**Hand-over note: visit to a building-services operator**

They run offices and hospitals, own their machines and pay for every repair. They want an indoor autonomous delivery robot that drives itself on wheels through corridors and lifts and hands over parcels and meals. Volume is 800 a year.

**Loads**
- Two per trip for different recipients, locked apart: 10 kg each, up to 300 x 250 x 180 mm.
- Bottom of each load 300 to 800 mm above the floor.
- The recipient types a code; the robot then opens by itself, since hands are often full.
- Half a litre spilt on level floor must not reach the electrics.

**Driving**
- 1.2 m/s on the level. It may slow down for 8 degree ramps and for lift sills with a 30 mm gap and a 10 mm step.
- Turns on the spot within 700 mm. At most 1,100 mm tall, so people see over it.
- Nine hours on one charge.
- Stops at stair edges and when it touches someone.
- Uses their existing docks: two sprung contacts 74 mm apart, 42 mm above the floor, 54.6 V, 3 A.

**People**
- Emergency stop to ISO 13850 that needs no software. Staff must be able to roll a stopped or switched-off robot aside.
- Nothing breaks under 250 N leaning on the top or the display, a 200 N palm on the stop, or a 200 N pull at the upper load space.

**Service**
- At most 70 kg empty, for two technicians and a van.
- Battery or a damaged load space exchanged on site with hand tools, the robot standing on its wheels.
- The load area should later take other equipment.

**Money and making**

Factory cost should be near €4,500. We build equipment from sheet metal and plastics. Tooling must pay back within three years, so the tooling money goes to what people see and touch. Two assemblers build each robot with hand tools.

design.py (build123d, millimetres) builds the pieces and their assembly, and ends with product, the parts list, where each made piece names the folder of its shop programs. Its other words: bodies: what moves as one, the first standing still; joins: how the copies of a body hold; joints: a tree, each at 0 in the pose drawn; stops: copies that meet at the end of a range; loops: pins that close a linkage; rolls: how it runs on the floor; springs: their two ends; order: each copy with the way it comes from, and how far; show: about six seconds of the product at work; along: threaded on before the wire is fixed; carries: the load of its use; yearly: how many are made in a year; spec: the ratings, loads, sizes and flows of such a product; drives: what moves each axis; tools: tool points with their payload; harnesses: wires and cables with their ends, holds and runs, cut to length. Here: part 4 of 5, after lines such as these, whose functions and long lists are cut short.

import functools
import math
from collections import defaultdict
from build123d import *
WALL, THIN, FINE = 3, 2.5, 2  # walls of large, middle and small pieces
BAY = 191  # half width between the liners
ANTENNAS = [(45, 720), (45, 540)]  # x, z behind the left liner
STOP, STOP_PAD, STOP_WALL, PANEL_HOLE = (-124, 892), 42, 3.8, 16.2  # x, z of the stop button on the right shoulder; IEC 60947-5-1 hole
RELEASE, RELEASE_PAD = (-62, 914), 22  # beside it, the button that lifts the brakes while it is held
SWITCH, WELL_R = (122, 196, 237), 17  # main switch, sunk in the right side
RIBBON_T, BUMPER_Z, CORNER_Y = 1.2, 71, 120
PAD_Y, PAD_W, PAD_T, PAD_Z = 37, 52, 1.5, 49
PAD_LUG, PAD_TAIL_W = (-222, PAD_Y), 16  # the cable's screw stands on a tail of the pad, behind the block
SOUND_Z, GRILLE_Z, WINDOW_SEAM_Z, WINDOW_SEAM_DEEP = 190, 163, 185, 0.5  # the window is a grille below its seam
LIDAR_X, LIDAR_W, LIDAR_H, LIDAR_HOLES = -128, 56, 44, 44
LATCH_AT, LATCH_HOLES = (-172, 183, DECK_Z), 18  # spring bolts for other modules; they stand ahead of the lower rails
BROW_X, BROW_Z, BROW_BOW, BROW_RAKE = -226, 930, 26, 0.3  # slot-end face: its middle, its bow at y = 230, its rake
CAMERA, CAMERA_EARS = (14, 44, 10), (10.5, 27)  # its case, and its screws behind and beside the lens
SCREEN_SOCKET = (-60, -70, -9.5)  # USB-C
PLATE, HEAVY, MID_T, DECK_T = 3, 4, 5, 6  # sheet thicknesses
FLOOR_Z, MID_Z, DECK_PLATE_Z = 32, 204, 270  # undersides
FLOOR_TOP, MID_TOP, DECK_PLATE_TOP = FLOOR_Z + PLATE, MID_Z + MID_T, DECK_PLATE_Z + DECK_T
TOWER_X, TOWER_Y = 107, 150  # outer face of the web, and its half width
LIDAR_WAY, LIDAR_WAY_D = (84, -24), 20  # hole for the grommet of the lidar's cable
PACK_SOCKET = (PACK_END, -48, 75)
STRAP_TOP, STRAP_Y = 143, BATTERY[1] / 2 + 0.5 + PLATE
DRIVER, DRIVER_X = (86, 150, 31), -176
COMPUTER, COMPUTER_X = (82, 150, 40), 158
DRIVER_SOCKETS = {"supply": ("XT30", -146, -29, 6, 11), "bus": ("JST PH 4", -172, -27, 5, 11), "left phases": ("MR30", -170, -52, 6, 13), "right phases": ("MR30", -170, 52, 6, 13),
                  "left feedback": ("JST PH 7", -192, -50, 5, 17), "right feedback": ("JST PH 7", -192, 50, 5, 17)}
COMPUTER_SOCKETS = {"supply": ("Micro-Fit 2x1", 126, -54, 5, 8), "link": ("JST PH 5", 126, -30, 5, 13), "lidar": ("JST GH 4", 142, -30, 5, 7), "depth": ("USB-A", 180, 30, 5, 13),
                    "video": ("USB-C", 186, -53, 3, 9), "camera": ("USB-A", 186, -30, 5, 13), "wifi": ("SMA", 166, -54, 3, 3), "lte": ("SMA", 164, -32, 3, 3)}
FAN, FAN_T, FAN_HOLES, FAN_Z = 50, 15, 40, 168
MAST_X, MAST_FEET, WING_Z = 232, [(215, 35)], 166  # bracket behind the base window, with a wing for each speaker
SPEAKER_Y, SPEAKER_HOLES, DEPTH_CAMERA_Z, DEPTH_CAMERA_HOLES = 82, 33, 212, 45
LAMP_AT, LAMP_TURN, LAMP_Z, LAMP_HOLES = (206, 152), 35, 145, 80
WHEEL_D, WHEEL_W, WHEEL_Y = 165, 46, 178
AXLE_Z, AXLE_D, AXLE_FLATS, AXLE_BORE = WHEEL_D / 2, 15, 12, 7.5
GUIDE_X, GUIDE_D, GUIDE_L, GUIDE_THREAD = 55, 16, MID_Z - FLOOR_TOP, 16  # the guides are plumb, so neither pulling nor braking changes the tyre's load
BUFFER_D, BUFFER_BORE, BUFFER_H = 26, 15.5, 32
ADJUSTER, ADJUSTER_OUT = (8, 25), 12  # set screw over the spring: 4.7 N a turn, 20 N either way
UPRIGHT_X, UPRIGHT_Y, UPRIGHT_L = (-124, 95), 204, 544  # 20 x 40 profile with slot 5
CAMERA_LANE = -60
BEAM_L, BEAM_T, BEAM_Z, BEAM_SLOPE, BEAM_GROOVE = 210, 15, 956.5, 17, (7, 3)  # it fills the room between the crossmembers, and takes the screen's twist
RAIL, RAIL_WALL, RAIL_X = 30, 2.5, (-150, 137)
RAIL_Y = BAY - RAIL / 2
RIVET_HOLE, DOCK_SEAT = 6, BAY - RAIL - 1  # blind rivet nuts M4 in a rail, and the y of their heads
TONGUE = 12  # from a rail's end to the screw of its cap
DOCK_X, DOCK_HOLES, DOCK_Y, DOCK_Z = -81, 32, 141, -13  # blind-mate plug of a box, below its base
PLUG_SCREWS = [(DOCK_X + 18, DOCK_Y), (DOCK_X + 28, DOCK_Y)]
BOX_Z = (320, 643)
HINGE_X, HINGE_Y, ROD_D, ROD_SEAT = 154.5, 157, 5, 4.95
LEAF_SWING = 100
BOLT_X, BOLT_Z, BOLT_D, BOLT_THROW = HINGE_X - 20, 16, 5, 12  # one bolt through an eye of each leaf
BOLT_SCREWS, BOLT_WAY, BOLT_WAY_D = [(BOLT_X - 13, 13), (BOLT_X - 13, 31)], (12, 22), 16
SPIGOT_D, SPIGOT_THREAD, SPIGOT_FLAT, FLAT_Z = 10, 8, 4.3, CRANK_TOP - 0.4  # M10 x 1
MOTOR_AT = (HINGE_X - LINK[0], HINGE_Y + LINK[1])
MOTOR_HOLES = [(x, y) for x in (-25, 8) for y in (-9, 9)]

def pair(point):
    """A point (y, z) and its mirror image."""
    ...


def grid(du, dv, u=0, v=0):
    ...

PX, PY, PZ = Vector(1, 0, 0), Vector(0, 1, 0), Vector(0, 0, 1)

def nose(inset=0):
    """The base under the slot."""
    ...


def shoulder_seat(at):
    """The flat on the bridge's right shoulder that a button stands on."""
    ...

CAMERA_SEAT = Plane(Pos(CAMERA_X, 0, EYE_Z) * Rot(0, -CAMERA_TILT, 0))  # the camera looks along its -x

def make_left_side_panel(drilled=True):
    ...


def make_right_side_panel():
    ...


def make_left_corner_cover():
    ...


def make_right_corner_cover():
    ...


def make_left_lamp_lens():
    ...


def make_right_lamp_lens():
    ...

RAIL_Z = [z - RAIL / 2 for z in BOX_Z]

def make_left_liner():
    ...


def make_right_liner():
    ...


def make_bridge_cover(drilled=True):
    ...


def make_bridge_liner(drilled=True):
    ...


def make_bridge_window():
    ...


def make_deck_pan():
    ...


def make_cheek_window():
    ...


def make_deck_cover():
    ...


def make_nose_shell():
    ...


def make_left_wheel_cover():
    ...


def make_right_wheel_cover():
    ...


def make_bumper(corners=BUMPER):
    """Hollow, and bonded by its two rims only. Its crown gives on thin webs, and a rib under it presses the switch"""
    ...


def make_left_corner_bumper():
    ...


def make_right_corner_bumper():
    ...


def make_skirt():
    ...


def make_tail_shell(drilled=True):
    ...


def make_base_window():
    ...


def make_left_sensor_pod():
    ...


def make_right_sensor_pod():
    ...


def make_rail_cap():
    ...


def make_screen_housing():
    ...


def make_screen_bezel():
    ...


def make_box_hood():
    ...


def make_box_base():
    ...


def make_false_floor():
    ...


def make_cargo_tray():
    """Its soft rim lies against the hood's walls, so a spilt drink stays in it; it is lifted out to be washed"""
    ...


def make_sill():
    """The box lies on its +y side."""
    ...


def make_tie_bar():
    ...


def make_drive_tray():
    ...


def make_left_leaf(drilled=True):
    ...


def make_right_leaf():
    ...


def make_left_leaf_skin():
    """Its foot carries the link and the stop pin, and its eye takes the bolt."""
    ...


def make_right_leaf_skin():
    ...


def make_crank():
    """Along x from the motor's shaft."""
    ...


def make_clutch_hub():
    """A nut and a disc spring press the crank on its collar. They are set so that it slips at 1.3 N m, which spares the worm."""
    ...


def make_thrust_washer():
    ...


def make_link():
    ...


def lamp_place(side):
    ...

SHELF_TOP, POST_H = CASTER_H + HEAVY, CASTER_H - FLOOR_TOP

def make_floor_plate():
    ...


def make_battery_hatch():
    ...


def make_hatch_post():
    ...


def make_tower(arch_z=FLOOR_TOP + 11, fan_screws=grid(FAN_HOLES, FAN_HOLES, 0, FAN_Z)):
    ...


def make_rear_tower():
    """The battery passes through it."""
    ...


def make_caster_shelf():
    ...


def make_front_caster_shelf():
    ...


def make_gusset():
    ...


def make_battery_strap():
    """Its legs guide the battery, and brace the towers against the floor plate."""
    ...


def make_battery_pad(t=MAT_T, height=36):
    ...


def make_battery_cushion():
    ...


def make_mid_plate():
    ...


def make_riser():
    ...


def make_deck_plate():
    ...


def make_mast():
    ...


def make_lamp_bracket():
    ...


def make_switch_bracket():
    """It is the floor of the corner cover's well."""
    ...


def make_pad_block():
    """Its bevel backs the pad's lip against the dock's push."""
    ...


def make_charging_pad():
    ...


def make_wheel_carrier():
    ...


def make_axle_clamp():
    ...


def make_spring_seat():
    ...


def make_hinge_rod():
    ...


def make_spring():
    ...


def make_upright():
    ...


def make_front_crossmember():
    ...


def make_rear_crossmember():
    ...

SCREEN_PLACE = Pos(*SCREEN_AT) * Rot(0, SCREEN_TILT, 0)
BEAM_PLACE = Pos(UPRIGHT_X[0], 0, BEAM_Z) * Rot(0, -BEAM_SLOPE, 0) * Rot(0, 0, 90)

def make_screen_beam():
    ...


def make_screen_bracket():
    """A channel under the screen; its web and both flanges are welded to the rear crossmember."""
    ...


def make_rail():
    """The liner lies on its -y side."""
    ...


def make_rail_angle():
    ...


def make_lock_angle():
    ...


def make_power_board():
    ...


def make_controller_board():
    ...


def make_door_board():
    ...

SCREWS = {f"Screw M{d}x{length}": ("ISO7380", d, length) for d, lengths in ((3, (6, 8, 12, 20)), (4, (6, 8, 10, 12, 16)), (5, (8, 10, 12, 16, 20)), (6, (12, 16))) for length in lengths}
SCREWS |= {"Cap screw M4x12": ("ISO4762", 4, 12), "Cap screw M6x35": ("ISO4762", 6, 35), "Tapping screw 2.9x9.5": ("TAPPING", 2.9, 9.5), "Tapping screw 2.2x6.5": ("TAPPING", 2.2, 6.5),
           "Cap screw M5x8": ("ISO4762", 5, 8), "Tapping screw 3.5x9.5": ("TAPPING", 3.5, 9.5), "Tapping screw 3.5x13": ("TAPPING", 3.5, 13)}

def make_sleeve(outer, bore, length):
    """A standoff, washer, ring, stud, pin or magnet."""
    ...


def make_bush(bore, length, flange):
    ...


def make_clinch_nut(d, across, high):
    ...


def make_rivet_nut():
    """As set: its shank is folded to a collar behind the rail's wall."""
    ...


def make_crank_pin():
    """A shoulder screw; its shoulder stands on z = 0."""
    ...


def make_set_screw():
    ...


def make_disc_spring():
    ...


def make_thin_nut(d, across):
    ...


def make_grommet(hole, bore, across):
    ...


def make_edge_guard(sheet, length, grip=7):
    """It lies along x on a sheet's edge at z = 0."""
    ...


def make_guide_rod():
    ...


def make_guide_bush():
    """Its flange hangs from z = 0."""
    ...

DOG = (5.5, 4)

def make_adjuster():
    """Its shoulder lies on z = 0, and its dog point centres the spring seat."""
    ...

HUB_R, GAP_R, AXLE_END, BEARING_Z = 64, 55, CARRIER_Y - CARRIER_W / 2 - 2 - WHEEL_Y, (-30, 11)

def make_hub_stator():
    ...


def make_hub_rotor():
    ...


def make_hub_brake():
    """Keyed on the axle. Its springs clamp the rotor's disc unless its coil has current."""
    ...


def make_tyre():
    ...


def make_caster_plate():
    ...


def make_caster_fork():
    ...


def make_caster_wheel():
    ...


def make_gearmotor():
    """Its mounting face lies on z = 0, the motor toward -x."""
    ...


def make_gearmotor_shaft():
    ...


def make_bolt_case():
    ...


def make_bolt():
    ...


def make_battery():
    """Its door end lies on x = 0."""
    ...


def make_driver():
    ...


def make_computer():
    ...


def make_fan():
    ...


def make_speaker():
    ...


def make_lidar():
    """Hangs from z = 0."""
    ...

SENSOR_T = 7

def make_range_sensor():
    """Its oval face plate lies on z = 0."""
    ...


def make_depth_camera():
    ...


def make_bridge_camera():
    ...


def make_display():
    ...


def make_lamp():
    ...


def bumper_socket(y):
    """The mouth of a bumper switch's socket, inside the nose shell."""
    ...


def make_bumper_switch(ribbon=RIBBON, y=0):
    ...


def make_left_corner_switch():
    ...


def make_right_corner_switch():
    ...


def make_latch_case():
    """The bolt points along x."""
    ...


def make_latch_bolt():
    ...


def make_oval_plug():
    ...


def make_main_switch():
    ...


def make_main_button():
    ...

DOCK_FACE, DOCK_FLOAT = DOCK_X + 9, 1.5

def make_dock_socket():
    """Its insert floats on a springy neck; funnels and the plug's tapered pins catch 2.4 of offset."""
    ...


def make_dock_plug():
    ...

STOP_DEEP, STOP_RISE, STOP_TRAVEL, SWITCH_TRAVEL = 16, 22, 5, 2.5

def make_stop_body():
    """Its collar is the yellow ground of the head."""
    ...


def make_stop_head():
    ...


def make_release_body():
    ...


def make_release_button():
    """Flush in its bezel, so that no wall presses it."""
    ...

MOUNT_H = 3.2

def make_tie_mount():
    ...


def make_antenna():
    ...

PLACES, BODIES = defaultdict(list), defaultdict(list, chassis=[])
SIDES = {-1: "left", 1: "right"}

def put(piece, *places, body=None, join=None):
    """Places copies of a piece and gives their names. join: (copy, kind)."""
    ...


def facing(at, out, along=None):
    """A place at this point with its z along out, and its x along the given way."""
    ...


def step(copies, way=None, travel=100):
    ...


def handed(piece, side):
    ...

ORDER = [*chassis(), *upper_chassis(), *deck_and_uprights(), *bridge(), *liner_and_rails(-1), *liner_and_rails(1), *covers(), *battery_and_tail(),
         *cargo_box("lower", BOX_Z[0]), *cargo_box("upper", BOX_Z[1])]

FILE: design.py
# ---------------------------------------------------------------- wiring
#
# Rails                  source                                 load
#   48 V, 15 A fuse      pack with protection board and fuse    relay K1, then the motor driver: 8.5 A rated, 12 A peak
#   48 V, 1 A fuse       behind the 15 A fuse                   relay K2, then both brakes, 0.6 A
#   48 V, 1 A fuse       pack, before all switches              release button, then both brakes
#   54.6 V, 5 A fuse     charging pads, through a diode         pack, 3 A
#   12 V, 5 A            power board U1, on the main switch     computer 2.1 A (fuse 4 A); fan 0.12 A, stop circuit 0.11 A, lamps 0.2 A (PTC 0.35 A each);
#                                                               relay K3 (4 A), then each box, 1.6 A for 2 s and one at a time (PTC 1.5 A)
#   5 V, 2 A fuse        power board U2, on the main switch     controller, voice amplifier, nine range sensors (PTC 0.35 A a branch)
#   5 V, 2 A             computer, each port limited            lidar, two depth cameras, display
# Hub motors, Hall sensors and encoders: motor driver, by the wheel harnesses. Their brakes: K2 on the power board, by the same harnesses.
# Door motors, the cranks' angle sensors, the bolt and its switch: the door board of each box, on the CAN bus through its dock plug.
# Stop button, without any firmware: one contact drops K2, so the brakes fall in, and 0.9 s later K1. The other opens the driver's
#   quick-stop input and drops K3, so the doors halt. The controller reads the voltage behind K1 and K2, and won't start on a welded contact.
# Release button: lifts both brakes while it is held, also when the robot is stopped or switched off.
# Range sensors, lamps and speakers: controller. Fan: power board.
# Bumper switches: controller; their chain ends in 8k2, so a broken wire or a loose plug stops the robot as a touch does.
# The bridge camera finds steps and low things at full speed. Near an edge, and door end first, the robot creeps at 0.3 m/s on its floor sensors.
# Nose shell, arch and bridge buttons part at plug pairs near the flanks.

SENSOR_BUS = ["+5V", "GND", "CANH", "CANL"]
BOX_BUS = ["+12V", "GND", "CANH", "CANL"]
POWER_LINK = ["+12V_DOORS", "V_BRAKES", "V_DRIVE", "+12V", "GND", "DRIVE_EN", "STOP_OK", "V_PACK", "V_DOCK", "GND", "+5V", "BRAKE_EN", "CANH", "CANL"]
DRIVER_LINK, BRAKE_LINK = ["QUICK_STOP", *SENSOR_BUS[1:]], ["BRAKES", "GND"]
COMPUTER_LINK = ["TX", "RX", "GND", "LINE_L", "LINE_R"]
TAIL_LINK = ["LAMP_L", "+12V_LAMPS", "LAMP_R", "+12V_LAMPS", "SPK_RN", "SPK_RP", "SPK_LN", "SPK_LP"]
FEEDBACK = ["ENC_5V", "ENC_0V", "HALL_U", "HALL_V", "HALL_W", "ENC_A", "ENC_B"]
BOLT_LINK = ["MOTORS", "BOLT_LOW", "LOCKED", "GND"]
COLOURS = ["blue", "white", "yellow", "green", "grey", "brown", "violet", "orange"]
DRIVER_TOP, COMPUTER_TOP = SHELF_TOP + DRIVER[2], SHELF_TOP + COMPUTER[2]
ONE_BUS = "same bus and pins, either socket will do"
STOP_LINK, NOSE_LINK = ["+12V_STOP", "RUN", "+12V_STOP", "QUICK_STOP", "RELEASE", "BRAKES"], ["+5V_NOSE", *SENSOR_BUS[1:], "BUMPER", "GND"]
NOSE_PAIR, POD_PAIR = ("JST SM 6", (-142, 199, FLOOR_TOP + 4)), ("JST SM 4", (63, -146, MID_TOP + 4.5))
ARCH_PAIR, STOP_PAIR = ("Micro-Fit 2x6", (66, 146, MID_TOP + 6)), ("JST SM 6", (88, 146, MID_TOP + 4.5))
HARNESSES = []


def listed(point):
    return [round(v, 2) + 0 for v in point]


def end(on, by, at, out, row=None, **more):
    return {"on": on, "by": by, "at": listed(at), "out": listed(out), **({"row": listed(row)} if row is not None else {}), **more}


def power(ref, **more):
    return {"board": "Power board-1", "ref": ref, **more}


def controller(ref, **more):
    return {"board": "Controller board-1", "ref": ref, **more}


def driver(socket, **more):
    by, x, y, *_ = DRIVER_SOCKETS[socket]
    return end("Motor driver-1", by, (x, y, DRIVER_TOP), PZ, PY, **more)


def computer(socket, **more):
    by, x, y, *_ = COMPUTER_SOCKETS[socket]
    return end("Computer-1", by, (x, y, COMPUTER_TOP), PZ, PY, **more)


def sensor(number, socket, **more):
    """A range sensor has two sockets in its back, -1 and 1, and passes the bus on."""
    seat = Plane(PLACES["Range sensor"][number - 1])
    return end(f"Range sensor-{number}", "JST GH 4", seat.from_local_coords((5 * socket, 0, -SENSOR_T)), -seat.z_dir, seat.x_dir, keyed=ONE_BUS, **more)


def inline(by, at, out, mates, **more):
    """One half of a plug pair that lies flat on a plate."""
    return {"by": by, "at": listed(at), "out": listed(out), "row": [abs(v) for v in out.cross(PZ)], "mates": mates, **more}


def fit_after(host, new, steps):
    for k, each in enumerate(steps):
        if host in each.get("put", []):
            return steps.insert(k + 1, new)
        fit_after(host, new, each.get("steps", []))


def tie(host, at, out, along, bundle=4, after=None):
    """Sticks a tie mount on the host and gives the hold over it."""
    mount = put("Tie mount", facing(at, out, along), join=(host, "glue"))
    fit_after(after or host, step(mount, out, 15), ORDER)
    return {"tie": mount[0], "at": listed(Vector(at) + out * (MOUNT_H + bundle / 2)), "along": listed(along)}


def tape(host, at, along):
    return {"by": "tape", "on": host, "at": listed(at), "along": listed(along)}


def on_nose(x, y, z, along=None):
    """Tape on the inside of the nose shell, near this point; the wires run level unless along is given."""
    point, normal = nose().find_intersection_points(Axis((2 * x, 2 * y, z), (-x, -y, 0)))[0]
    return tape("Nose shell-1", point - normal * (WALL + 1.7), normal.cross(PZ) if along is None else along)


def fused(nets, branch):
    """The supply has a net of its own behind the branch's fuse."""
    return [f"{nets[0]}_{branch}", *nets[1:]]


def fork(at, along):
    return {"at": listed(at), "along": listed(along)}


def wires(a, b, nets, size, amps, first=1):
    """Pin for pin; at a they start from pin `first`. With four nets or more, only supply wires carry the amps."""
    supply = {"GND": "black", "+5V": "orange", "BOLT_LOW": "blue"} | dict.fromkeys(("+12V", "PACK", "DRIVE", "PAD", "MOTORS"), "red")
    rails = [net.split("_")[0] if net[0] == "+" else net for net in nets]
    return [[net, f"{a}.{first + k}", f"{b}.{k + 1}", f"{size} {supply.get(rail, COLOURS[k % len(COLOURS)])}", amps if rail in supply or len(nets) < 4 else 0.05]
            for k, (net, rail) in enumerate(zip(nets, rails))]


def harness(name, after, ends, holds, runs, conductors=(), cables=(), cover=None):
    ways = [[listed(stop) if isinstance(stop, (tuple, Vector)) else stop for stop in run] for run in runs]
    HARNESSES.append({"name": name, "after": after, "ends": ends, "holds": holds, "runs": [{"via": way, "cover": cover} if cover else way for way in ways],
                      "wires": list(conductors), "cables": list(cables)})


def supply_wiring():
    harness("Battery", "@mid plate", {"pack": end("Battery-1", "XT60", PACK_SOCKET, PX, PY, after="@hatch"), "board": power("J1")},
            {"shelf": tie("Caster shelf-1", (186, -90, SHELF_TOP), PZ, PX, 7.6, "@rear weldment"), "sill": tape("Tower guard-5", (105.5, -87, 143.8), PX),
             "plate": tie("Mid plate-1", (10, -92, MID_Z), -PZ, PX, 7.6)},
            [["pack", 120, (252, -60, 80), (244, -78, 97), (218, -90, 100), "shelf", 102, "sill", 118, "plate", 125, (-40, -80, 196), (-64, -60, 203), "board"]],
            wires("board", "pack", ["GND", "PACK"], "AWG14 silicone", 10))
    harness("Driver supply", "Motor driver-1", {"board": power("J2"), "driver": driver("supply")}, {"lintel": tape("Tower guard-3", (-105.5, -53, 183.5), PX)},
            [["board", 40, "lintel", 85, "driver"]], wires("board", "driver", ["GND", "DRIVE"], "AWG16 silicone", 8.5))
    x, y = PAD_LUG
    pads = {name: end(f"Charging pad-{k}", "ring M4", (x, side * y, PAD_Z + PAD_T), -PY * side, PZ) for name, k, side in (("minus", 1, -1), ("plus", 2, 1))}
    harness("Charging", "Motor driver-1", {"board": power("J3"), **pads},
            {"tie": tie("Motor driver-1", (-208, 26, DRIVER_TOP), PZ, PX), "fork": fork((-248, 0, 88), PZ)},
            [["board", 150, (-105, 46, 174), (-150, 30, 150), "tie", 70, "fork"], ["fork", 60, "plus"], ["fork", 60, "minus"]],
            [["PAD", "board.1", "plus.1", "AWG18 silicone red", 3], ["GND", "board.2", "minus.1", "AWG18 silicone black", 3]])
    harness("Computer supply", "Computer-1", {"board": power("J6"), "computer": computer("supply")},
            {"tie": tie("Battery strap-1", (50, -STRAP_Y, 132), -PY, PX)},
            [["board", 105, (-8, -66, 175), "tie", 100, (105, -72, 152), "computer"]],
            [["GND", "board.1", "computer.1", "AWG18 silicone black", 3], ["+12V_COMPUTER", "board.3", "computer.2", "AWG18 silicone red", 3]])
    harness("Power link", "Controller board-1", {"power": power("J7"), "controller": controller("J1")},
            {"sill": tape("Tower guard-6", (105.5, 75, 143.5), PX), "tie": tie("Computer-1", (175, 54, COMPUTER_TOP), PZ, PX, 7)},
            [["power", 148, (30, 14, 182), (68, 66, 158), "sill", 80, "tie", 110, (212, 72, 135), (232, 92, 132), "controller"]], wires("power", "controller", POWER_LINK, "AWG22", 1.6), cover="twisted")
    harness("Fan", "Computer-1", {"board": power("J8"), "fan": end("Fan-1", "lead", (-TOWER_X - FAN_T / 2, FAN / 2, FAN_Z - 10), PY, PZ, pitch=1.5)}, {},
            [["fan", 80, (-105, 55, 162), (-84, 56, 170), "board"]], wires("board", "fan", ["+12V_FAN", "GND"], "AWG26", 0.12), cover="twisted")
    harness("Switches", "Main switch nut-1",
            {"stop": power("J5"), "pair": inline(*STOP_PAIR, -PY, "Stop.pair"), "on": power("J4"), "switch": end("Main switch-1", "lead", Vector(SWITCH) - PY * 24, -PY, PX, pitch=4)},
            {"upper": tie("Mid plate-1", (84, 112, MID_TOP), PZ, PY, 4.6), "lower": tie("Mid plate-1", (14, 92, MID_Z), -PZ, PX, 4.6)},
            [["pair", 24, "upper", 105, (80, 84, 204), (55, 86, 197), "lower", 90, "stop"], ["switch", 90, (116, 138, 232), "upper"], ["lower", 75, "on"]],
            wires("stop", "pair", STOP_LINK, "AWG24", 0.05) + wires("on", "switch", ["SWITCH_FEED", "SWITCHED"], "AWG22", 0.01))
    back = BAY + WALL
    buttons = {name: end(copy, "lead", seat.from_local_coords((0, 7.3, 3 - STOP_DEEP)), seat.y_dir, seat.x_dir, pitch=1.6)
               for name, copy, seat in (("button", "Stop button body-1", shoulder_seat(STOP)), ("release", "Brake release-1", shoulder_seat(RELEASE)))}
    harness("Stop", "@bridge cover", buttons | {"pair": inline(*STOP_PAIR, PY, "Switches.pair")},
            {name: tie("Right liner-1", (x, back, z), PY, PZ, 3.6) for name, x, z in (("top", RELEASE[0], 820), ("a", -62, 695), ("b", -8, 572), ("c", 28, 440), ("d", 42, 300))}
            | {"upright": tie("Upright-2", (UPRIGHT_X[0], UPRIGHT_Y + 10, 790), PY, PZ, 3.6), "riser": tie("Mid plate-1", (86, 178, MID_TOP), PZ, PY, 3.6)},
            [["button", 100, (-124, 208, 848), "upright", 125, (-104, 219, 745), "a", 142, "b", 142, "c", 145, "d", 120, (52, 206, 272), (62, 210, 240), "riser", 21, "pair"],
             ["release", 90, (RELEASE[0], 208, 870), "top", 130, "a"]],
            wires("pair", "button", STOP_LINK[:4], "AWG24", 0.1) + wires("pair", "release", STOP_LINK[4:], "AWG24", 0.6, 5), cover="sleeve")


def wheel_wiring(side):
    """Out of the axle in a slack loop and up the battery strap; the brake's leads go to the power board, the others through the front tower."""
    stator, name = f"Hub stator-{1 + (side > 0)}", SIDES[side]
    harness(handed("wheel", side), f"Axle clamp-{1 + (side > 0)}",
            {"motor": end(stator, "lead", (0, side * (WHEEL_Y + AXLE_END), AXLE_Z), -PY * side),
             **{socket: driver(f"{name} {socket}", keyed=f"reaches the {name} socket only") for socket in ("phases", "feedback")},
             "brake": power(f"J{10 + (side > 0)}", keyed="reaches its own socket only")},
            {"tie": tie("Battery strap-1", (-60, side * STRAP_Y, 108), PY * side, PZ, 8), "fork": fork((-135, side * 82, 160), PX)},
            [["motor", 115, (-22, side * 76, 66), (-52, side * 76, 72), "tie", 125, (-74, side * 94, 150), (-105, side * 94, 160), "fork"], ["fork", 61, "phases"], ["fork", 90, "feedback"],
             ["tie", 125, (-52, side * 77, 150), (-14, side * 72, 170), "brake"]],
            wires("motor", "phases", ["U", "V", "W"], "AWG18 silicone", 4) + wires("motor", "feedback", FEEDBACK, "AWG28 silicone", 0.05, first=4)
            + wires("motor", "brake", BRAKE_LINK, "AWG26 silicone", 0.3, first=11), cover="braid")


def base_wiring():
    harness("Driver bus", "Motor driver-1", {"board": power("J9"), "driver": driver("bus")}, {"sill": tape("Tower guard-1", (-105.5, -73, 141.4), PX)},
            [["board", 100, (-48, -66, 172), (-80, -72, 150), "sill", 100, (-150, -40, 150), "driver"]], wires("board", "driver", DRIVER_LINK, "AWG26", 0.05), cover="twisted")
    harness("Computer link", "Controller board-1", {"board": controller("J2"), "computer": computer("link")}, {"tie": tie("Mast-1", (MAST_X - PLATE, -30, 145), -PX, PY, 3)},
            [["board", 95, (252, -68, 142), (232, -78, 144), "tie", 145, (200, -4, 152), (140, -10, 155), "computer"]], wires("board", "computer", COMPUTER_LINK, "AWG26", 0.05), cover="twisted")
    harness("Floor sensors", "Controller board-1", {"board": controller("J4", keyed=ONE_BUS), "nose": controller("J5"), "sensor": sensor(2, 1), "pair": inline(*NOSE_PAIR, PX, "Nose.pair")},
            {"fork": fork((252, 62, 112), Vector(-0.3, 1, -0.3).normalized()), "shelf": tie("Caster shelf-1", (186, 88, SHELF_TOP), PZ, PX, 4.2, "@rear weldment"),
             "sill": tape("Tower guard-6", (105.5, 84, 142.1), PX), "strap": tie("Battery strap-1", (-5, STRAP_Y, 128), PY, PX, 4.2),
             "tower": tie("Tower-1", (PLATE - TOWER_X, 128, 124), PX, PY, 4.2, "@front weldment"), "floor": tie("Floor plate-1", (-106, 189, FLOOR_TOP), PZ, PX, 4.2)},
            [["board", 40, "fork", 85, (226, 88, 103), "shelf", 100, "sill", 120, "strap", 145, (-62, 72, 140), (-92, 88, 128), "tower", 130, (-98, 174, 100), (-94, 188, 56), "floor", 28, "pair"],
             ["nose", 36, "fork"], ["floor", 110, (-140, 184, 44), (-185, 182, 56), "sensor"]],
            wires("board", "sensor", fused(SENSOR_BUS, "FLOOR"), "AWG26", 0.18) + wires("nose", "pair", NOSE_LINK, "AWG26", 0.12), cover="twisted")
    for side, name in SIDES.items():  # behind the casters
        route = {"flank": ((-168, side * 170), (0.9, -side * 0.4, 0)), "corner": ((-143, side * 152), (0.6, -side * 0.8, 0)), "fork": ((-131.5, side * 105), PY),
                 "bay": ((-156, side * 46), (0.7, side * 0.7, 0)), "front": ((-208, side * 9), (1, side * 0.3, 0))}
        harness(f"Floor link {name}", "Range sensor-3", {"outer": sensor(1 + (side > 0), -1), "middle": sensor(3, side)},
                {hold: tape("Floor plate-1", (*at, FLOOR_TOP + 1.4), along) for hold, (at, along) in route.items()},
                [["outer", 50, "flank", 33, "corner", 55, "fork", 70, "bay", 70, "front", 55, "middle"]], wires("outer", "middle", SENSOR_BUS, "AWG26", 0.12), cover="twisted")
        harness(f"Rear floor {name}", "Controller board-1", {"board": controller(f"J{11 + (side > 0)}", keyed=ONE_BUS), "sensor": sensor(4 + (side > 0), 1)}, {},
                [["board", 125, (255, side * 45, 104), (248, side * 95, 112), "sensor"]], wires("board", "sensor", fused(SENSOR_BUS, "REAR"), "AWG26", 0.06), cover="twisted")
    bumpers = {name: end(f"{piece}-1", f"JST PH {4 if y >= 0 else 2}", bumper_socket(y), PX, PY, keyed="in a row along the shell")  # the pair runs through each, to the resistor in the last
               for name, piece, y in (("right", "Right corner switch", CORNER_Y), ("middle", "Bumper switch", 0), ("left", "Left corner switch", -CORNER_Y))}
    harness("Nose", "Right corner bumper-1", {"pair": inline(*NOSE_PAIR, -PX, "Floor sensors.pair", after="@nose"), "sensor": sensor(9, 1), **bumpers},
            {"foot": on_nose(-202, 208, 85, PZ), "flank": on_nose(-202, 208, 110, PZ), "a": on_nose(-250, 160, 120), "b": on_nose(-275, 45, 110), "c": on_nose(-275, -75, 100)},
            [["pair", 80, "foot", 26, "flank", 80, "a", 140, "b", 145, "c", 70, "left"], ["flank", 115, (-172, 188, 175), "sensor"], ["a", 75, "right"], ["b", 75, "middle"]],
            wires("pair", "sensor", NOSE_LINK[:4], "AWG26", 0.12)
            + [wire for a, b, pin in (("pair", "right", 5), ("right", "middle", 3), ("middle", "left", 3)) for wire in wires(a, b, NOSE_LINK[4:], "AWG26", 0.01, pin)], cover="twisted")
    harness("Nose link", "Bumper-1", {"left": sensor(8, -1), "right": sensor(9, -1)},
            {name: tape("Nose shell-1", (-180, y, 219.6), PY) for name, y in (("a", -130), ("b", -37), ("c", 37), ("d", 130))},
            [["left", 80, "a", 100, (-180, -75, 209), "b", 82, (-180, 0, 209), "c", 100, (-180, 75, 209), "d", 80, "right"]], wires("left", "right", SENSOR_BUS, "AWG26", 0.06), cover="twisted")
    ends, holds, runs = {"board": controller("J8")}, {}, []
    guards = put("Mast guard", *(facing((MAST_X - PLATE / 2, side * SPEAKER_Y, WING_Z), -PZ, PY) for side in SIDES), join=("Mast-1", "clamp"))
    fit_after("Mast-1", step(guards, -PZ, 15), ORDER)
    for side, name in SIDES.items():
        number, lamp_at = 1 + (side > 0), Plane(lamp_place(side))
        ends[f"{name} speaker"] = end(f"Speaker-{number}", "lead", (MAST_X - 18, side * SPEAKER_Y, SOUND_Z), -PX, PY, pitch=2)
        ends[f"{name} lamp"] = end(f"Lamp-{number}", "lead", lamp_at.from_local_coords((PLATE + 1.5, -side * 6, LAMP_Z + 30)), lamp_at.y_dir * -side, PZ, pitch=2)
        holds |= {name: tie("Mid plate-1", (166, side * 112, MID_Z), -PZ, PY, 3.4), f"{name} wing": tape(f"Mast guard-{number}", (MAST_X - PLATE / 2, side * 93, 163.2), PX)}
        runs += [["board", 135, (256, side * 40, 180), (250, side * 88, 164), f"{name} wing", 105, (176, side * 92, 185), name],
                 [name, 85, (186, side * 122, 194), f"{name} speaker"], [name, 95, lamp_at.from_local_coords((-6, -side * 28, LAMP_Z + 34)), f"{name} lamp"]]
    harness("Tail", "Switch bracket-1", ends, holds, runs,
            [wire for k, to in enumerate(("left lamp", "right lamp", "right speaker", "left speaker")) for wire in wires("board", to, TAIL_LINK[2 * k:2 * k + 2], "AWG26", 0.4, 2 * k + 1)], cover="twisted")
    harness("Depth camera", "Switch bracket-1", {"camera": end("Depth camera-1", "USB-C", (MAST_X, 0, DEPTH_CAMERA_Z), -PX, PY), "computer": computer("depth", keyed="any USB port")}, {},
            [["camera", 85, "computer"]], cables=[{"kind": "USB cable", "d": 3.5, "from": "camera", "to": "computer", "amps": 0.4}])
    x, y = LIDAR_WAY
    harness("Lidar", "@deck", {"lidar": end("Lidar-1", "lead", (LIDAR_X, 0, DECK_PLATE_Z), PZ, PY, pitch=1), "computer": computer("lidar")},
            {"near": tape("Deck plate-1", (-85, y, DECK_PLATE_TOP + 1.5), PX), "far": tape("Deck plate-1", (50, y, DECK_PLATE_TOP + 1.5), PX),
             "window": tape("Plate guard-1", (93.1, -34, MID_Z + MID_T / 2), PZ)},
            [["lidar", 60, "near", 138, "far", 110, (x - 8, y, 279), (x, y, 268), "window", 110, (105, -52, 178), "computer"]], wires("computer", "lidar", ["+5V", "GND", "SCAN_TX", "SCAN_RX"], "AWG28", 0.4), cover="sleeve")


def upright_ties(side, top):
    """Down the front of the rear upright."""
    return {name: tie(f"Upright-{3 + (side > 0)}", (UPRIGHT_X[1] - 20, side * UPRIGHT_Y, z), -PX, PZ, 6)
            for name, z in (("top", 795), ("high", 690), ("upper", 580), ("lower", 440), ("foot", 296)) if z < top}


def through_rail(side):
    """From a pod along the inside of its rail, and out through the liner."""
    z = BOX_Z[1] - RAIL / 2
    return [(RAIL_X[0] + TONGUE, side * (RAIL_Y + 8), z - 4), (DOCK_X - 16, side * (RAIL_Y + 4), z), (DOCK_X - 3, side * BAY, z), (DOCK_X + 6, side * 199, z)]


def arch_wiring():
    back = BAY + WALL
    aerials = {f"aerial {k}": end(f"Antenna-{k}", "lead", (x, -back - 2.5, z - 35), -PZ) for k, (x, z) in enumerate(ANTENNAS, 1)}
    beam = Plane(BEAM_PLACE)
    groove = {f"groove {k}": tape("Screen beam-1", beam.from_local_coords((CAMERA_LANE, at, BEAM_T / 2 - BEAM_GROOVE[1] + 1.4)), -beam.y_dir)
              for k, at in ((1, 18), (2, -18))}  # they hold the camera's cable clear of the crossmembers' notches
    harness("Left arch", "Antenna-2",
            {"display": end("Display-1", "USB-C", (SCREEN_PLACE * Pos(SCREEN_SOCKET)).position, -PY, Plane(SCREEN_PLACE).x_dir, after="Display-1"),
             "camera": end("Bridge camera-1", "lead", CAMERA_SEAT.from_local_coords((CAMERA[0], -12, -3)), PX), **aerials,
             "video": computer("video"), "usb": computer("camera", keyed="any USB port"),
             "wifi": computer("wifi", keyed="reverse polarity"), "lte": computer("lte", keyed="standard polarity")},
            upright_ties(-1, BROW_Z) | {"fork": fork((-78, -184, 955), (0.15, -0.55, -0.8)), "liner": tie("Left liner-1", (-18, -back, 872), -PY, Vector(1, 0, -1).normalized(), 6),
                                        "riser": tie("Mid plate-1", (76, -125, MID_TOP), PZ, PY, 6), "fan out": fork((122, -68, 176), PX)} | groove,
            [["display", 105, (-80, -150, 968), "fork"],
             ["camera", 95, (-172, -50, 945), "groove 1", 36, "groove 2", 145, (-84, -85, 965), (-88, -150, 964), "fork"],
             ["fork", 107, (-62, -196, 923), "liner", 135, (50, -208, 838), "top", 107, "high", 112, "upper", 142, "lower", 146, "foot", 140, (68, -196, 245), "riser", 115, (76, -76, 202), "fan out"],
             ["aerial 1", 115, "upper"], ["aerial 2", 75, "lower"], ["fan out", 85, "video"], ["fan out", 90, "usb"], ["fan out", 65, "wifi"], ["fan out", 75, "lte"]],
            cables=[{"kind": "USB cable", "d": 3.5, "from": "display", "to": "video", "amps": 0.8}, {"kind": "USB cable", "d": 2.6, "from": "camera", "to": "usb", "amps": 0.4},
                    {"kind": "coax", "d": 1.37, "from": "aerial 1", "to": "wifi"}, {"kind": "coax", "d": 1.37, "from": "aerial 2", "to": "lte"}])
    left, right = fused(SENSOR_BUS, "LEFT"), fused(SENSOR_BUS, "RIGHT")
    harness("Left riser", "Switch bracket-1", {"board": controller("J6", keyed=ONE_BUS), "pair": inline(*POD_PAIR, PY, "Left pod.pair")},
            {"tie": tie("Mid plate-1", (63, -110, MID_TOP), PZ, PY, 3), "plate": tie("Mid plate-1", (148, -84, MID_Z), -PZ, PX, 3)},
            [["board", 150, (252, -70, 160), (228, -88, 154), (190, -84, 180), "plate", 148, (105, -84, 180), (66, -76, 192), (63, -82, 208), "tie", 25, "pair"]],
            wires("board", "pair", left, "AWG26", 0.06), cover="twisted")
    harness("Left pod", "Rail angle-2", {"pair": inline(*POD_PAIR, -PY, "Left riser.pair"), "sensor": sensor(6, -1, after="Range sensor-6")},
            {name: tie("Left liner-1", (x, -back, z), -PY, PZ, 3) for name, x, z in (("a", -30, 585), ("b", -10, 465), ("c", 46, 330))}
            | {"rail": tie("Left liner-1", (DOCK_X + 22, -back, RAIL_Z[1]), -PY, PX, 3), "riser": tie("Mid plate-1", (61, -178, MID_TOP), PZ, PY, 3)},
            [["sensor", 140, *through_rail(-1), "rail", 65, "a", 130, "b", 150, "c", 135, (56, -202, 290), (57, -200, 240), "riser", 21, "pair"]],
            wires("pair", "sensor", left, "AWG26", 0.06), cover="sleeve")
    branches = (("pod", "J7", right, "AWG26", 0.06), ("dock 1", "J9", fused(BOX_BUS, "LOWER"), "AWG22", 1.6), ("dock 2", "J10", fused(BOX_BUS, "UPPER"), "AWG22", 1.6))
    from_pair = [wire for k, (name, _, *wire_sizes) in enumerate(branches) for wire in wires("pair", name, *wire_sizes, 4 * k + 1)]
    harness("Right riser", "Switch bracket-1", {"pair": inline(*ARCH_PAIR, -PY, "Right arch.pair")} | {name: controller(ref, keyed=ONE_BUS) for name, ref, *_ in branches},
            {"tie": tie("Mid plate-1", (67, 114, MID_TOP), PZ, PY, 6), "plate": tie("Mid plate-1", (148, 70, MID_Z), -PZ, PX, 6), "fan out": fork((226, 90, 154), PX)},
            [["pair", 25, "tie", 148, (68, 80, 206), (78, 68, 184), (105, 70, 178), "plate", 102, (195, 78, 170), "fan out"],
             ["fan out", 85, (252, 72, 166), "pod"], ["fan out", 35, "dock 1"], ["fan out", 40, "dock 2"]], from_pair)
    docks = {f"dock {k}": end(f"Dock socket-{k}", "JST XH 4", (DOCK_X, DOCK_SEAT, z), PY, PZ, keyed="reaches its own socket only") for k, z in enumerate(RAIL_Z, 1)}
    harness("Right arch", f"@right rail {BOX_Z[1]}", {"pod": sensor(7, -1, after="Range sensor-7"), **docks, "pair": inline(*ARCH_PAIR, PY, "Right riser.pair")},
            upright_ties(1, BOX_Z[1]) | {"rail 1": tie("Right liner-1", (20, back, 335), PY, PX), "rail 2": tie("Right liner-1", (DOCK_X + 26, back, RAIL_Z[1]), PY, PX, 5),
                                         "riser": tie("Mid plate-1", (66, 176, MID_TOP), PZ, PY, 6)},
            [["upper", 142, "lower", 146, "foot", 100, (68, 200, 245), "riser", 23, "pair"],
             ["pod", 145, *through_rail(1), "rail 2", 150, "upper"], ["dock 2", 88, (DOCK_X + 3, 199, RAIL_Z[1]), "rail 2"], ["dock 1", 150, (DOCK_X + 3, 199, RAIL_Z[0]), (-40, 204, 318), "rail 1", 75, "foot"]],
            from_pair)

def box_wiring(number, z):
    board, base = f"Door board-{number}", f"Box base-{number}"
    harness(f"Box {number} plug", board,
            {"board": {"board": board, "ref": "J1"}, "plug": end(f"Dock plug-{number}", "lead", (DOCK_FACE + 25, DOCK_Y, z + DOCK_Z), PX, PY, pitch=1.8)}, {},
            [["plug", 120, (-26, 120, z - 18), (0, 86, z - 16), "board"]], wires("board", "plug", BOX_BUS, "AWG22", 1.6))
    x, y = BOLT_WAY
    harness(f"Box {number} bolt", f"Bolt case-{number}",
            {"board": {"board": board, "ref": "J4", "keyed": "reaches its own socket only"}, "bolt": end(f"Bolt case-{number}", "lead", (BOLT_X - 8, y, z + 10), -PX, PY, pitch=1.6)},
            {"tie": tie(base, (45, y, z + PLATE), PZ, PX, 2.8)},
            [["bolt", 88, "tie", 70, (x + 6, y, z + 9), (x, y, z + 1), (x + 6, y, z - 7), "board"]], wires("board", "bolt", BOLT_LINK, "AWG26", 0.42))
    for side, ref in ((-1, "J2"), (1, "J3")):
        tags = end(f"Gearmotor-{2 * number - (side < 0)}", "solder", (MOTOR_AT[0] - 70.5, side * MOTOR_AT[1], z - 12.5), -PX, PY, pitch=16)
        harness(f"Box {number} {SIDES[side]} motor", board, {"board": {"board": board, "ref": ref, "keyed": "reaches its own side only"}, "motor": tags},
                {"tie": tie(base, (-16, side * 68, z), -PZ, PY, 2.4)},
                [["motor", 70, (-17, side * 108, z - 9), "tie", 70, (5, side * 45, z - 7), "board"]], wires("board", "motor", [f"M{k}_{'LR'[side > 0]}" for k in (1, 2)], "AWG24", 0.6))


supply_wiring()
base_wiring()
arch_wiring()
for hand in SIDES:
    wheel_wiring(hand)
for count, height in enumerate(BOX_Z, 1):
    box_wiring(count, height)


# ---------------------------------------------------------------- pieces and product

MADE = {  # material, finish
    "Left side panel": ("ABS", "#444441 paint"),
    "Right side panel": ("ABS", "#444441 paint"),
    "Left corner cover": ("ABS", "#605259 paint"),
    "Right corner cover": ("ABS", "#605259 paint"),
    "Left lamp lens": ("PC", "#66637a plastic"),
    "Right lamp lens": ("PC", "#66637a plastic"),
    "Left liner": ("ABS", "#353536 plastic"),
    "Right liner": ("ABS", "#353536 plastic"),
    "Bridge cover": ("PC-ABS", "#3a3b3f paint"),
    "Bridge liner": ("PC-ABS", "#3a3b3f paint"),
    "Bridge window": ("PC", "#15161a plastic"),
    "Deck pan": ("ABS", "#404040 plastic"),
    "Deck cover": ("ABS", "#404040 plastic"),
    "Cheek window": ("acrylic", "#242428 plastic"),
    "Nose shell": ("PC-ABS", "#414244 paint"),
    "Left wheel cover": ("ABS", "#201f1c plastic"),
    "Right wheel cover": ("ABS", "#201f1c plastic"),
    "Bumper": ("TPU", "black rubber"),
    "Left corner bumper": ("TPU", "black rubber"),
    "Right corner bumper": ("TPU", "black rubber"),
    "Skirt": ("PC-ABS", "#414244 plastic"),
    "Tail shell": ("PC-ABS", "#3a3b3f paint"),
    "Base window": ("PC", "#20232b plastic"),
    "Left sensor pod": ("ABS", "#48484a plastic"),
    "Right sensor pod": ("ABS", "#48484a plastic"),
    "Rail cap": ("ABS", "#48484a plastic"),
    "Screen housing": ("PC-ABS", "#333338 plastic"),
    "Screen bezel": ("PC-ABS", "#333338 plastic"),
    "Box hood": ("ABS", "#242427 plastic"),
    "Box base": ("aluminium 5052-H32", "black paint"),
    "False floor": ("stainless steel 304", "stainless steel"),
    "Cargo tray": ("TPE", "#3a3a3c rubber"),
    "Sill": ("aluminium 6061-T6", "black paint"),
    "Tie bar": ("aluminium 6061-T6", "black paint"),
    "Drive tray": ("ABS", "#242427 plastic"),
    "Left leaf": ("PC-ABS", "#2c2c30 plastic"),
    "Right leaf": ("PC-ABS", "#2c2c30 plastic"),
    "Left leaf skin": ("aluminium 5052-H32", "black anodised aluminium"),
    "Right leaf skin": ("aluminium 5052-H32", "black anodised aluminium"),
    "Crank": ("stainless steel 304", "stainless steel"),
    "Clutch hub": ("brass C360", "brass"),
    "Thrust washer": ("brass C260", "brass"),
    "Link": ("brass C260", "brass"),
    "Hinge rod": ("stainless steel 303", "stainless steel"),
    "Floor plate": ("structural steel S355", "black paint"),
    "Tower": ("structural steel S355", "zinc steel"),
    "Rear tower": ("structural steel S355", "zinc steel"),
    "Caster shelf": ("structural steel S355", "zinc steel"),
    "Front caster shelf": ("structural steel S355", "zinc steel"),
    "Gusset": ("structural steel S355", "zinc steel"),
    "Battery strap": ("structural steel S355", "zinc steel"),
    "Battery hatch": ("structural steel S355", "zinc steel"),
    "Hatch post": ("aluminium 6061-T6", "aluminium"),
    "Battery pad": ("rubber EPDM", "black rubber"),
    "Battery cushion": ("foam", "dark grey foam"),
    "Mid plate": ("structural steel S355", "zinc steel"),
    "Riser": ("structural steel S355", "black paint"),
    "Deck plate": ("structural steel S355", "zinc steel"),
    "Mast": ("structural steel S355", "black paint"),
    "Lamp bracket": ("structural steel S355", "zinc steel"),
    "Switch bracket": ("structural steel S355", "zinc steel"),
    "Pad block": ("phenolic laminate", "black plastic"),
    "Charging pad": ("brass C260", "nickel"),
    "Wheel carrier": ("aluminium 6061-T6", "aluminium"),
    "Axle clamp": ("aluminium 6061-T6", "aluminium"),
    "Spring seat": ("aluminium 6061-T6", "aluminium"),
    "Spring": ("spring steel", "blackened steel"),
    "Upright": ("aluminium 6063-T6", "aluminium"),
    "Front crossmember": ("structural steel S355", "zinc steel"),
    "Rear crossmember": ("structural steel S355", "black paint"),
    "Screen beam": ("aluminium 6061-T6", "aluminium"),
    "Screen bracket": ("structural steel S355", "black paint"),
    "Rail": ("aluminium 6063-T6", "black anodised aluminium"),
    "Rail angle": ("structural steel S355", "black paint"),
    "Lock angle": ("structural steel S355", "black paint"),
    "Power board": ("FR4", "green plastic"),
    "Controller board": ("FR4", "green plastic"),
    "Door board": ("FR4", "green plastic"),
}


def thread(d, start, end, male=False):
    return {"male": male, "d": d, "pitch": {3: 0.5, 4: 0.7, 5: 0.8, 6: 1, 8: 1.25, 16: 1}[d], "from": list(start), "to": list(end)}


def unit(name, material, finish, grams, *threads):
    return {"bought": name, "material": material, "finish": finish, "grams": grams} | ({"threads": list(threads)} if threads else {})


HUB_MOTOR = "hub servo motor 165 mm, 48 V 200 W, 5.5 N m, spring-applied brake 6 N m, two 6002-2RS bearings, Hall sensors and magnetic encoder"
CASTER = "swivel castor, top plate 60 x 60, 65 x 24 polyurethane, 50 kg"
GEARMOTOR = "self-locking worm gear motor 12 V 0.6 A, 10 rpm, 1 N m, 6 mm D shaft"
DOOR_BOLT = "solenoid bolt lock 12 V 5 W, stroke 12, spring return, holds 300 N, with leads and a switch that closes when it is fully out"
STOP_BUTTON = "short-body emergency stop mushroom switch for a 16 mm hole, twist release, two NC contacts 60 V 3 A, with leads"
LATCH = "spring bolt latch 28 x 11, bolt 5, two M3 from below"
CORNER_SWITCH = "self-adhesive ribbon switch 68 x 10, 30 V 0.1 A"
MAIN_SWITCH = "push-on push-off switch for a 16 mm hole, 60 V 0.5 A, with leads"
RELEASE_SWITCH = "short-body flush momentary push button for a 16 mm hole, one NO contact 60 V 1 A, with leads"
BOUGHT = {
    "Hub stator": unit(HUB_MOTOR, "steel", "steel", 1500),
    "Hub brake": unit(HUB_MOTOR, "steel", "steel", 480),
    "Hub rotor": unit(HUB_MOTOR, "aluminium", "aluminium", 1050),
    "Tyre": unit(HUB_MOTOR, "rubber", "black rubber", 420),
    "Hub bearing": unit(HUB_MOTOR, "steel", "steel", 30),
    "Caster plate": unit(CASTER, "zinc steel", "zinc steel", 110),
    "Caster fork": unit(CASTER, "zinc steel", "zinc steel", 120),
    "Caster wheel": unit(CASTER, "rubber", "grey rubber", 65),
    "Gearmotor": unit(GEARMOTOR, "zinc alloy", "zinc alloy", 147, *(thread(3, (x, y, 0), (x, y, -5)) for x, y in MOTOR_HOLES)),
    "Gearmotor shaft": unit(GEARMOTOR, "steel", "steel", 8.6),
    "Battery": unit("flat lithium battery pack 48 V 15 Ah with protection board, 20 A fuse, thermistor, XT60 socket and sunk handle", "ABS", "#2456a4 plastic", 5500),
    "Motor driver": unit("two-channel hub servo driver 48 V, 15 A a channel, CAN, soft start, 12 V quick-stop input that brakes when it is open", "aluminium", "black paint", 430),
    "Computer": unit("fanless navigation computer 12 V 25 W with Wi-Fi and LTE", "aluminium", "aluminium", 650),
    "Fan": unit("axial fan 50 x 50 x 15, 12 V 1.4 W, 21 m3/h", "PBT", "black plastic", 32),
    "Speaker": unit("voice loudspeaker 40 mm square, 8 ohm 3 W, with leads", "zinc steel", "black paint", 44),
    "Lidar": unit("scanning lidar 25 m, 5 V 2 W, serial, with leads", "PC", "#141c26 plastic", 105, *(thread(3, (x, y, 0), (x, y, -7)) for x, y in grid(LIDAR_HOLES, LIDAR_HOLES))),
    "Range sensor": unit("time-of-flight range sensor 5 V 0.3 W, CAN, self-adhesive face plate", "PC", "#303136 plastic", 4),
    "Depth camera": unit("stereo depth camera, USB 5 V 2 W", "aluminium", "black paint", 72, *(thread(3, (0, y, 0), (6, y, 0)) for y, _ in pair((DEPTH_CAMERA_HOLES / 2, 0)))),
    "Bridge camera": unit("time-of-flight depth camera module, 90 x 60 degrees, 0.2 to 5 m, with lead, USB 5 V 2 W", "aluminium", "black paint", 14),
    "Display": unit("8 inch touch display, USB-C 5 V 4 W", "glass", "#5aa9f5 plastic", 240),
    "Lamp": unit("LED light bar 12 V 1.2 W, with leads", "aluminium", "white plastic", 12),
    "Bumper switch": unit("self-adhesive ribbon switch 136 x 10, 30 V 0.1 A", "PVC", "yellow plastic", 4),
    "Left corner switch": unit(f"{CORNER_SWITCH}, with 8k2 end resistor", "PVC", "yellow plastic", 2),
    "Right corner switch": unit(CORNER_SWITCH, "PVC", "yellow plastic", 2),
    "Latch case": unit(LATCH, "zinc alloy", "black paint", 16, *(thread(3, (x, 0, 0), (x, 0, 4.5)) for x, _ in pair((LATCH_HOLES / 2, 0)))),
    "Latch bolt": unit(LATCH, "steel", "blackened steel", 6),
    "Oval plug": unit("oval snap-in blanking cap 34 x 17", "PA6", "light grey plastic", 3),
    "Main switch": unit(MAIN_SWITCH, "PA6", "black plastic", 7, thread(16, (0, 0, -12), (0, 0, -0.5), male=True)),
    "Main switch button": unit(MAIN_SWITCH, "PA6", "light grey plastic", 1),
    "Main switch nut": unit(MAIN_SWITCH, "PA6", "black plastic", 1, thread(16, (0, 0, 0), (0, 0, 3))),
    "Dock socket": unit("floating blind-mate drawer socket, float 1.5, 4 poles 5 A", "PA6", "black plastic", 16),
    "Dock plug": unit("blind-mate drawer plug, 4 poles 5 A, with leads", "PA6", "black plastic", 14, *(thread(3, (x, y, 0), (x, y, -7)) for x, y in PLUG_SCREWS)),
    "Stop button body": unit(STOP_BUTTON, "PA6", "yellow plastic", 9, thread(16, (0, 0, -10), (0, 0, -0.5), male=True)),
    "Stop button head": unit(STOP_BUTTON, "PA6", "red plastic", 7),
    "Stop button nut": unit(STOP_BUTTON, "PA6", "grey plastic", 1, thread(16, (0, 0, 0), (0, 0, 4))),
    "Brake release": unit(RELEASE_SWITCH, "PA6", "black plastic", 5, thread(16, (0, 0, -10), (0, 0, -0.5), male=True)),
    "Brake release button": unit(RELEASE_SWITCH, "PA6", "black plastic", 1),
    "Brake release nut": unit(RELEASE_SWITCH, "PA6", "black plastic", 1, thread(16, (0, 0, 0), (0, 0, 3))),
    "Antenna": unit("self-adhesive film antenna with coax lead", "PET", "black plastic", 2),
    "Tie mount": unit("self-adhesive cable tie mount 12.5 x 12.5", "PA6", "white plastic", 0.3),
    "Buffer": unit("rubber stop sleeve 26 x 15.5 x 32", "rubber", "black rubber", 13),
    "Guide rod": unit("hardened and ground linear shaft 16 h6 x 169, both ends tapped M6", "hardened steel", "steel", 259,
                      thread(6, (0, 0, 0), (0, 0, GUIDE_THREAD)), thread(6, (0, 0, GUIDE_L), (0, 0, GUIDE_L - GUIDE_THREAD))),
    "Guide bush": unit("linear ball bush 16 x 28 x 70, long, square flange, 1230 N", "steel", "steel", 190),
    "Adjuster": unit("set screw with dog point DIN 915, M8 x 25", "steel", "blackened steel", 7.8, thread(8, (0, 0, ADJUSTER[1] - DOG[1]), (0, 0, 0), male=True)),
    "Adjuster nut": {"bought": "ISO4035 M8"},
    "Hinge bush": unit("flanged plain bush 5 x 7 x 5, flange 11, plastic", "filled PA6", "dark grey plastic", 0.22),
    "Crank pin": unit("shoulder screw 4 x 4, M3 x 5", "steel", "steel", 1.5, thread(3, (0, 0, 0), (0, 0, -5), male=True)),
    "Disc spring": unit("disc spring DIN 2093 B, 20 x 10.2 x 0.8, 748 N", "spring steel 51CrV4", "blackened steel", 1.46) | {"flexible": True},
    "Clutch nut": {"bought": "ISO4035 M10x1"},  # set with a torque wrench on the crank, and held with thread locker
    "Set screw": {"bought": "ISO4026 M3x6"},
    "Bolt case": unit(DOOR_BOLT, "zinc steel", "zinc steel", 32),
    "Bolt": unit(DOOR_BOLT, "steel", "steel", 3),
    "Bolt grommet": unit("rubber grommet for a 16 mm hole, 16 x 12, 3 mm panel", "rubber", "black rubber", 1.4),
    "Lidar grommet": unit("rubber grommet for a 20 mm hole, 20 x 15, 3 mm panel", "rubber", "black rubber", 2.2),
    "Tower guard": unit("clip-on edge trim for 3 mm sheet, 46 long", "PVC", "black plastic", 2),
    "Mast guard": unit("clip-on edge trim for 3 mm sheet, 5 high, 32 long", "PVC", "black plastic", 0.8),
    "Plate guard": unit("clip-on edge trim for 5 mm sheet, 20 long", "PVC", "black plastic", 1),
    "Rivet nut": unit("blind rivet nut M4, flat head, sheet 0.5-3, steel", "zinc steel", "zinc steel", 1.6, thread(4, (0, 0, -5.5), (0, 0, -10))) | {"set": True},
    "Clinch nut M3": {"bought": "CLINCH M3"},
    "Clinch nut M4": {"bought": "CLINCH M4"},
    "Clinch nut M5": {"bought": "CLINCH M5"},
    "Clinch nut M6": {"bought": "CLINCH M6"},
    "Washer M3": {"bought": "ISO7089 M3"},
    "Washer M5": {"bought": "ISO7089 M5"},
    "Large washer M5": unit("large washer ISO7093 M5, 15 x 1", "zinc steel", "blackened steel", 1.2),
    "Spring washer M4": unit("spring lock washer M4, DIN 127 B, 4.1 x 7.6 x 0.9", "spring steel", "zinc steel", 0.2),
    "Stud M3x12": {"bought": "STUD M3x12"},
    "Lock nut M3": {"bought": "ISO10511 M3"},
    "Rail plug": unit("ribbed plug for square tube 30 x 30", "LDPE", "black plastic", 5),
    "Slot nut": unit("T-slot nut for profile, slot 5, M5, drop-in with ball, steel", "mild steel", "zinc steel", 2.2, thread(5, (0, 0, 0.8), (0, 0, -3.7))),
    "Liner sleeve": unit("compression limiter sleeve 12 x 6 x 3, steel", "zinc steel", "blackened steel", 2),
    "Rail pin": unit("slotted spring pin ISO 8752 4 x 26, heavy duty, 11.24 kN", "spring steel", "blackened steel", 1.6),
    "Magnet": {"bought": "MAGNET 6x8"},
    "Standoff M3x6": {"bought": "STANDOFF M3x6"},
    "Standoff M3x8": {"bought": "STANDOFF M3x8"},
    "Standoff M3x25": {"bought": "STANDOFF M3x25"},
    "Standoff M4x8": {"bought": "STANDOFF M4x8"},
    "Standoff M4x12": {"bought": "STANDOFF M4x12"},
} | {name: {"bought": f"{standard} {name.split()[-1]}"} for name, (standard, _, _) in SCREWS.items()}


def copies(piece, shape):
    return [place * shape for place in PLACES[piece]]


def delivery(level):
    """A box unlocks, opens, shuts and locks."""
    swings = [{"move": {f"{level} {side} door": angle for side in SIDES.values()}, "seconds": 2.1} for angle in (LEAF_SWING, 0)]
    return [{"move": {f"{level} bolt": BOLT_THROW}, "seconds": 0.1}, *swings, {"move": {f"{level} bolt": 0}, "seconds": 0.1}]


if __name__ == "__main__":
    assembly = Compound(children=[
        *copies("Left side panel", make_left_side_panel()),  # Left side panel
        *copies("Right side panel", make_right_side_panel()),  # Right side panel
        *copies("Left corner cover", make_left_corner_cover()),  # Left corner cover
        *copies("Right corner cover", make_right_corner_cover()),  # Right corner cover
        *copies("Left lamp lens", make_left_lamp_lens()),  # Left lamp lens
        *copies("Right lamp lens", make_right_lamp_lens()),  # Right lamp lens
        *copies("Left liner", make_left_liner()),  # Left liner
        *copies("Right liner", make_right_liner()),  # Right liner
        *copies("Bridge cover", make_bridge_cover()),  # Bridge cover
        *copies("Bridge liner", make_bridge_liner()),  # Bridge liner
        *copies("Bridge window", make_bridge_window()),  # Bridge window
        *copies("Deck pan", make_deck_pan()),  # Deck pan
        *copies("Deck cover", make_deck_cover()),  # Deck cover
        *copies("Cheek window", make_cheek_window()),  # Cheek window
        *copies("Nose shell", make_nose_shell()),  # Nose shell
        *copies("Left wheel cover", make_left_wheel_cover()),  # Left wheel cover
        *copies("Right wheel cover", make_right_wheel_cover()),  # Right wheel cover
        *copies("Bumper", make_bumper()),  # Bumper
        *copies("Left corner bumper", make_left_corner_bumper()),  # Left corner bumper
        *copies("Right corner bumper", make_right_corner_bumper()),  # Right corner bumper
        *copies("Skirt", make_skirt()),  # Skirt
        *copies("Tail shell", make_tail_shell()),  # Tail shell
        *copies("Base window", make_base_window()),  # Base window
        *copies("Left sensor pod", make_left_sensor_pod()),  # Left sensor pod
        *copies("Right sensor pod", make_right_sensor_pod()),  # Right sensor pod
        *copies("Rail cap", make_rail_cap()),  # Rail cap
        *copies("Screen housing", make_screen_housing()),  # Screen housing
        *copies("Screen bezel", make_screen_bezel()),  # Screen bezel
        *copies("Box hood", make_box_hood()),  # Box hood
        *copies("Box base", make_box_base()),  # Box base
        *copies("False floor", make_false_floor()),  # False floor
        *copies("Cargo tray", make_cargo_tray()),  # Cargo tray
        *copies("Sill", make_sill()),  # Sill
        *copies("Tie bar", make_tie_bar()),  # Tie bar
        *copies("Drive tray", make_drive_tray()),  # Drive tray
        *copies("Left leaf", make_left_leaf()),  # Left leaf
        *copies("Right leaf", make_right_leaf()),  # Right leaf
        *copies("Left leaf skin", make_left_leaf_skin()),  # Left leaf skin
        *copies("Right leaf skin", make_right_leaf_skin()),  # Right leaf skin
        *copies("Crank", make_crank()),  # Crank
        *copies("Clutch hub", make_clutch_hub()),  # Clutch hub
        *copies("Thrust washer", make_thrust_washer()),  # Thrust washer
        *copies("Link", make_link()),  # Link
        *copies("Hinge rod", make_hinge_rod()),  # Hinge rod
        *copies("Floor plate", make_floor_plate()),  # Floor plate
        *copies("Tower", make_tower()),  # Tower
        *copies("Rear tower", make_rear_tower()),  # Rear tower
        *copies("Caster shelf", make_caster_shelf()),  # Caster shelf
        *copies("Front caster shelf", make_front_caster_shelf()),  # Front caster shelf
        *copies("Gusset", make_gusset()),  # Gusset
        *copies("Battery strap", make_battery_strap()),  # Battery strap
        *copies("Battery hatch", make_battery_hatch()),  # Battery hatch
        *copies("Hatch post", make_hatch_post()),  # Hatch post
        *copies("Battery pad", make_battery_pad()),  # Battery pad
        *copies("Battery cushion", make_battery_cushion()),  # Battery cushion
        *copies("Mid plate", make_mid_plate()),  # Mid plate
        *copies("Riser", make_riser()),  # Riser
        *copies("Deck plate", make_deck_plate()),  # Deck plate
        *copies("Mast", make_mast()),  # Mast
        *copies("Lamp bracket", make_lamp_bracket()),  # Lamp bracket
        *copies("Switch bracket", make_switch_bracket()),  # Switch bracket
        *copies("Pad block", make_pad_block()),  # Pad block
        *copies("Charging pad", make_charging_pad()),  # Charging pad
        *copies("Wheel carrier", make_wheel_carrier()),  # Wheel carrier
        *copies("Axle clamp", make_axle_clamp()),  # Axle clamp
        *copies("Spring seat", make_spring_seat()),  # Spring seat
        *copies("Spring", make_spring()),  # Spring
        *copies("Upright", make_upright()),  # Upright
        *copies("Front crossmember", make_front_crossmember()),  # Front crossmember
        *copies("Rear crossmember", make_rear_crossmember()),  # Rear crossmember
        *copies("Screen beam", make_screen_beam()),  # Screen beam
        *copies("Screen bracket", make_screen_bracket()),  # Screen bracket
        *copies("Rail", make_rail()),  # Rail
        *copies("Rail angle", make_rail_angle()),  # Rail angle
        *copies("Lock angle", make_lock_angle()),  # Lock angle
        *copies("Power board", make_power_board()),  # Power board
        *copies("Controller board", make_controller_board()),  # Controller board
        *copies("Door board", make_door_board()),  # Door board
        *copies("Hub stator", make_hub_stator()),  # Hub stator
        *copies("Hub brake", make_hub_brake()),  # Hub brake
        *copies("Hub rotor", make_hub_rotor()),  # Hub rotor
        *copies("Tyre", make_tyre()),  # Tyre
        *copies("Hub bearing", make_sleeve(32, AXLE_D + 0.06, 9)),  # Hub bearing
        *copies("Caster plate", make_caster_plate()),  # Caster plate
        *copies("Caster fork", make_caster_fork()),  # Caster fork
        *copies("Caster wheel", make_caster_wheel()),  # Caster wheel
        *copies("Gearmotor", make_gearmotor()),  # Gearmotor
        *copies("Gearmotor shaft", make_gearmotor_shaft()),  # Gearmotor shaft
        *copies("Battery", make_battery()),  # Battery
        *copies("Motor driver", make_driver()),  # Motor driver
        *copies("Computer", make_computer()),  # Computer
        *copies("Fan", make_fan()),  # Fan
        *copies("Speaker", make_speaker()),  # Speaker
        *copies("Lidar", make_lidar()),  # Lidar
        *copies("Range sensor", make_range_sensor()),  # Range sensor
        *copies("Depth camera", make_depth_camera()),  # Depth camera
        *copies("Bridge camera", make_bridge_camera()),  # Bridge camera
        *copies("Display", make_display()),  # Display
        *copies("Lamp", make_lamp()),  # Lamp
        *copies("Bumper switch", make_bumper_switch()),  # Bumper switch
        *copies("Left corner switch", make_left_corner_switch()),  # Left corner switch
        *copies("Right corner switch", make_right_corner_switch()),  # Right corner switch
        *copies("Latch case", make_latch_case()),  # Latch case
        *copies("Latch bolt", make_latch_bolt()),  # Latch bolt
        *copies("Oval plug", make_oval_plug()),  # Oval plug
        *copies("Main switch", make_main_switch()),  # Main switch
        *copies("Main switch button", make_main_button()),  # Main switch button
        *copies("Main switch nut", make_sleeve(20, 16, 3)),  # Main switch nut
        *copies("Dock socket", make_dock_socket()),  # Dock socket
        *copies("Dock plug", make_dock_plug()),  # Dock plug
        *copies("Stop button body", make_stop_body()),  # Stop button body
        *copies("Stop button head", make_stop_head()),  # Stop button head
        *copies("Stop button nut", make_sleeve(20, 16, 4)),  # Stop button nut
        *copies("Brake release", make_release_body()),  # Brake release
        *copies("Brake release button", make_release_button()),  # Brake release button
        *copies("Brake release nut", make_sleeve(20, 16, 3)),  # Brake release nut
        *copies("Antenna", make_antenna()),  # Antenna
        *copies("Tie mount", make_tie_mount()),  # Tie mount
        *copies("Buffer", make_sleeve(BUFFER_D, BUFFER_BORE, BUFFER_H)),  # Buffer
        *copies("Guide rod", make_guide_rod()),  # Guide rod
        *copies("Guide bush", make_guide_bush()),  # Guide bush
        *copies("Adjuster", make_adjuster()),  # Adjuster
        *copies("Adjuster nut", make_thin_nut(ADJUSTER[0], 13)),  # Adjuster nut
        *copies("Hinge bush", make_bush(ROD_D, 5, 11)),  # Hinge bush
        *copies("Crank pin", make_crank_pin()),  # Crank pin
        *copies("Disc spring", make_disc_spring()),  # Disc spring
        *copies("Clutch nut", make_thin_nut(SPIGOT_D, 16)),  # Clutch nut
        *copies("Set screw", make_set_screw()),  # Set screw
        *copies("Bolt case", make_bolt_case()),  # Bolt case
        *copies("Bolt", make_bolt()),  # Bolt
        *copies("Bolt grommet", make_grommet(BOLT_WAY_D, 12, 20)),  # Bolt grommet
        *copies("Lidar grommet", make_grommet(LIDAR_WAY_D, 15, 25)),  # Lidar grommet
        *copies("Tower guard", make_edge_guard(PLATE, 46)),  # Tower guard
        *copies("Mast guard", make_edge_guard(PLATE, 32, 3.5)),  # Mast guard
        *copies("Plate guard", make_edge_guard(MID_T, 20)),  # Plate guard
        *copies("Rivet nut", make_rivet_nut()),  # Rivet nut
        *copies("Clinch nut M3", make_clinch_nut(3, 6.3, 1.5)),  # Clinch nut M3
        *copies("Clinch nut M4", make_clinch_nut(4, 7.9, 2)),  # Clinch nut M4
        *copies("Clinch nut M5", make_clinch_nut(5, 8.7, 2)),  # Clinch nut M5
        *copies("Clinch nut M6", make_clinch_nut(6, 11, 4)),  # Clinch nut M6
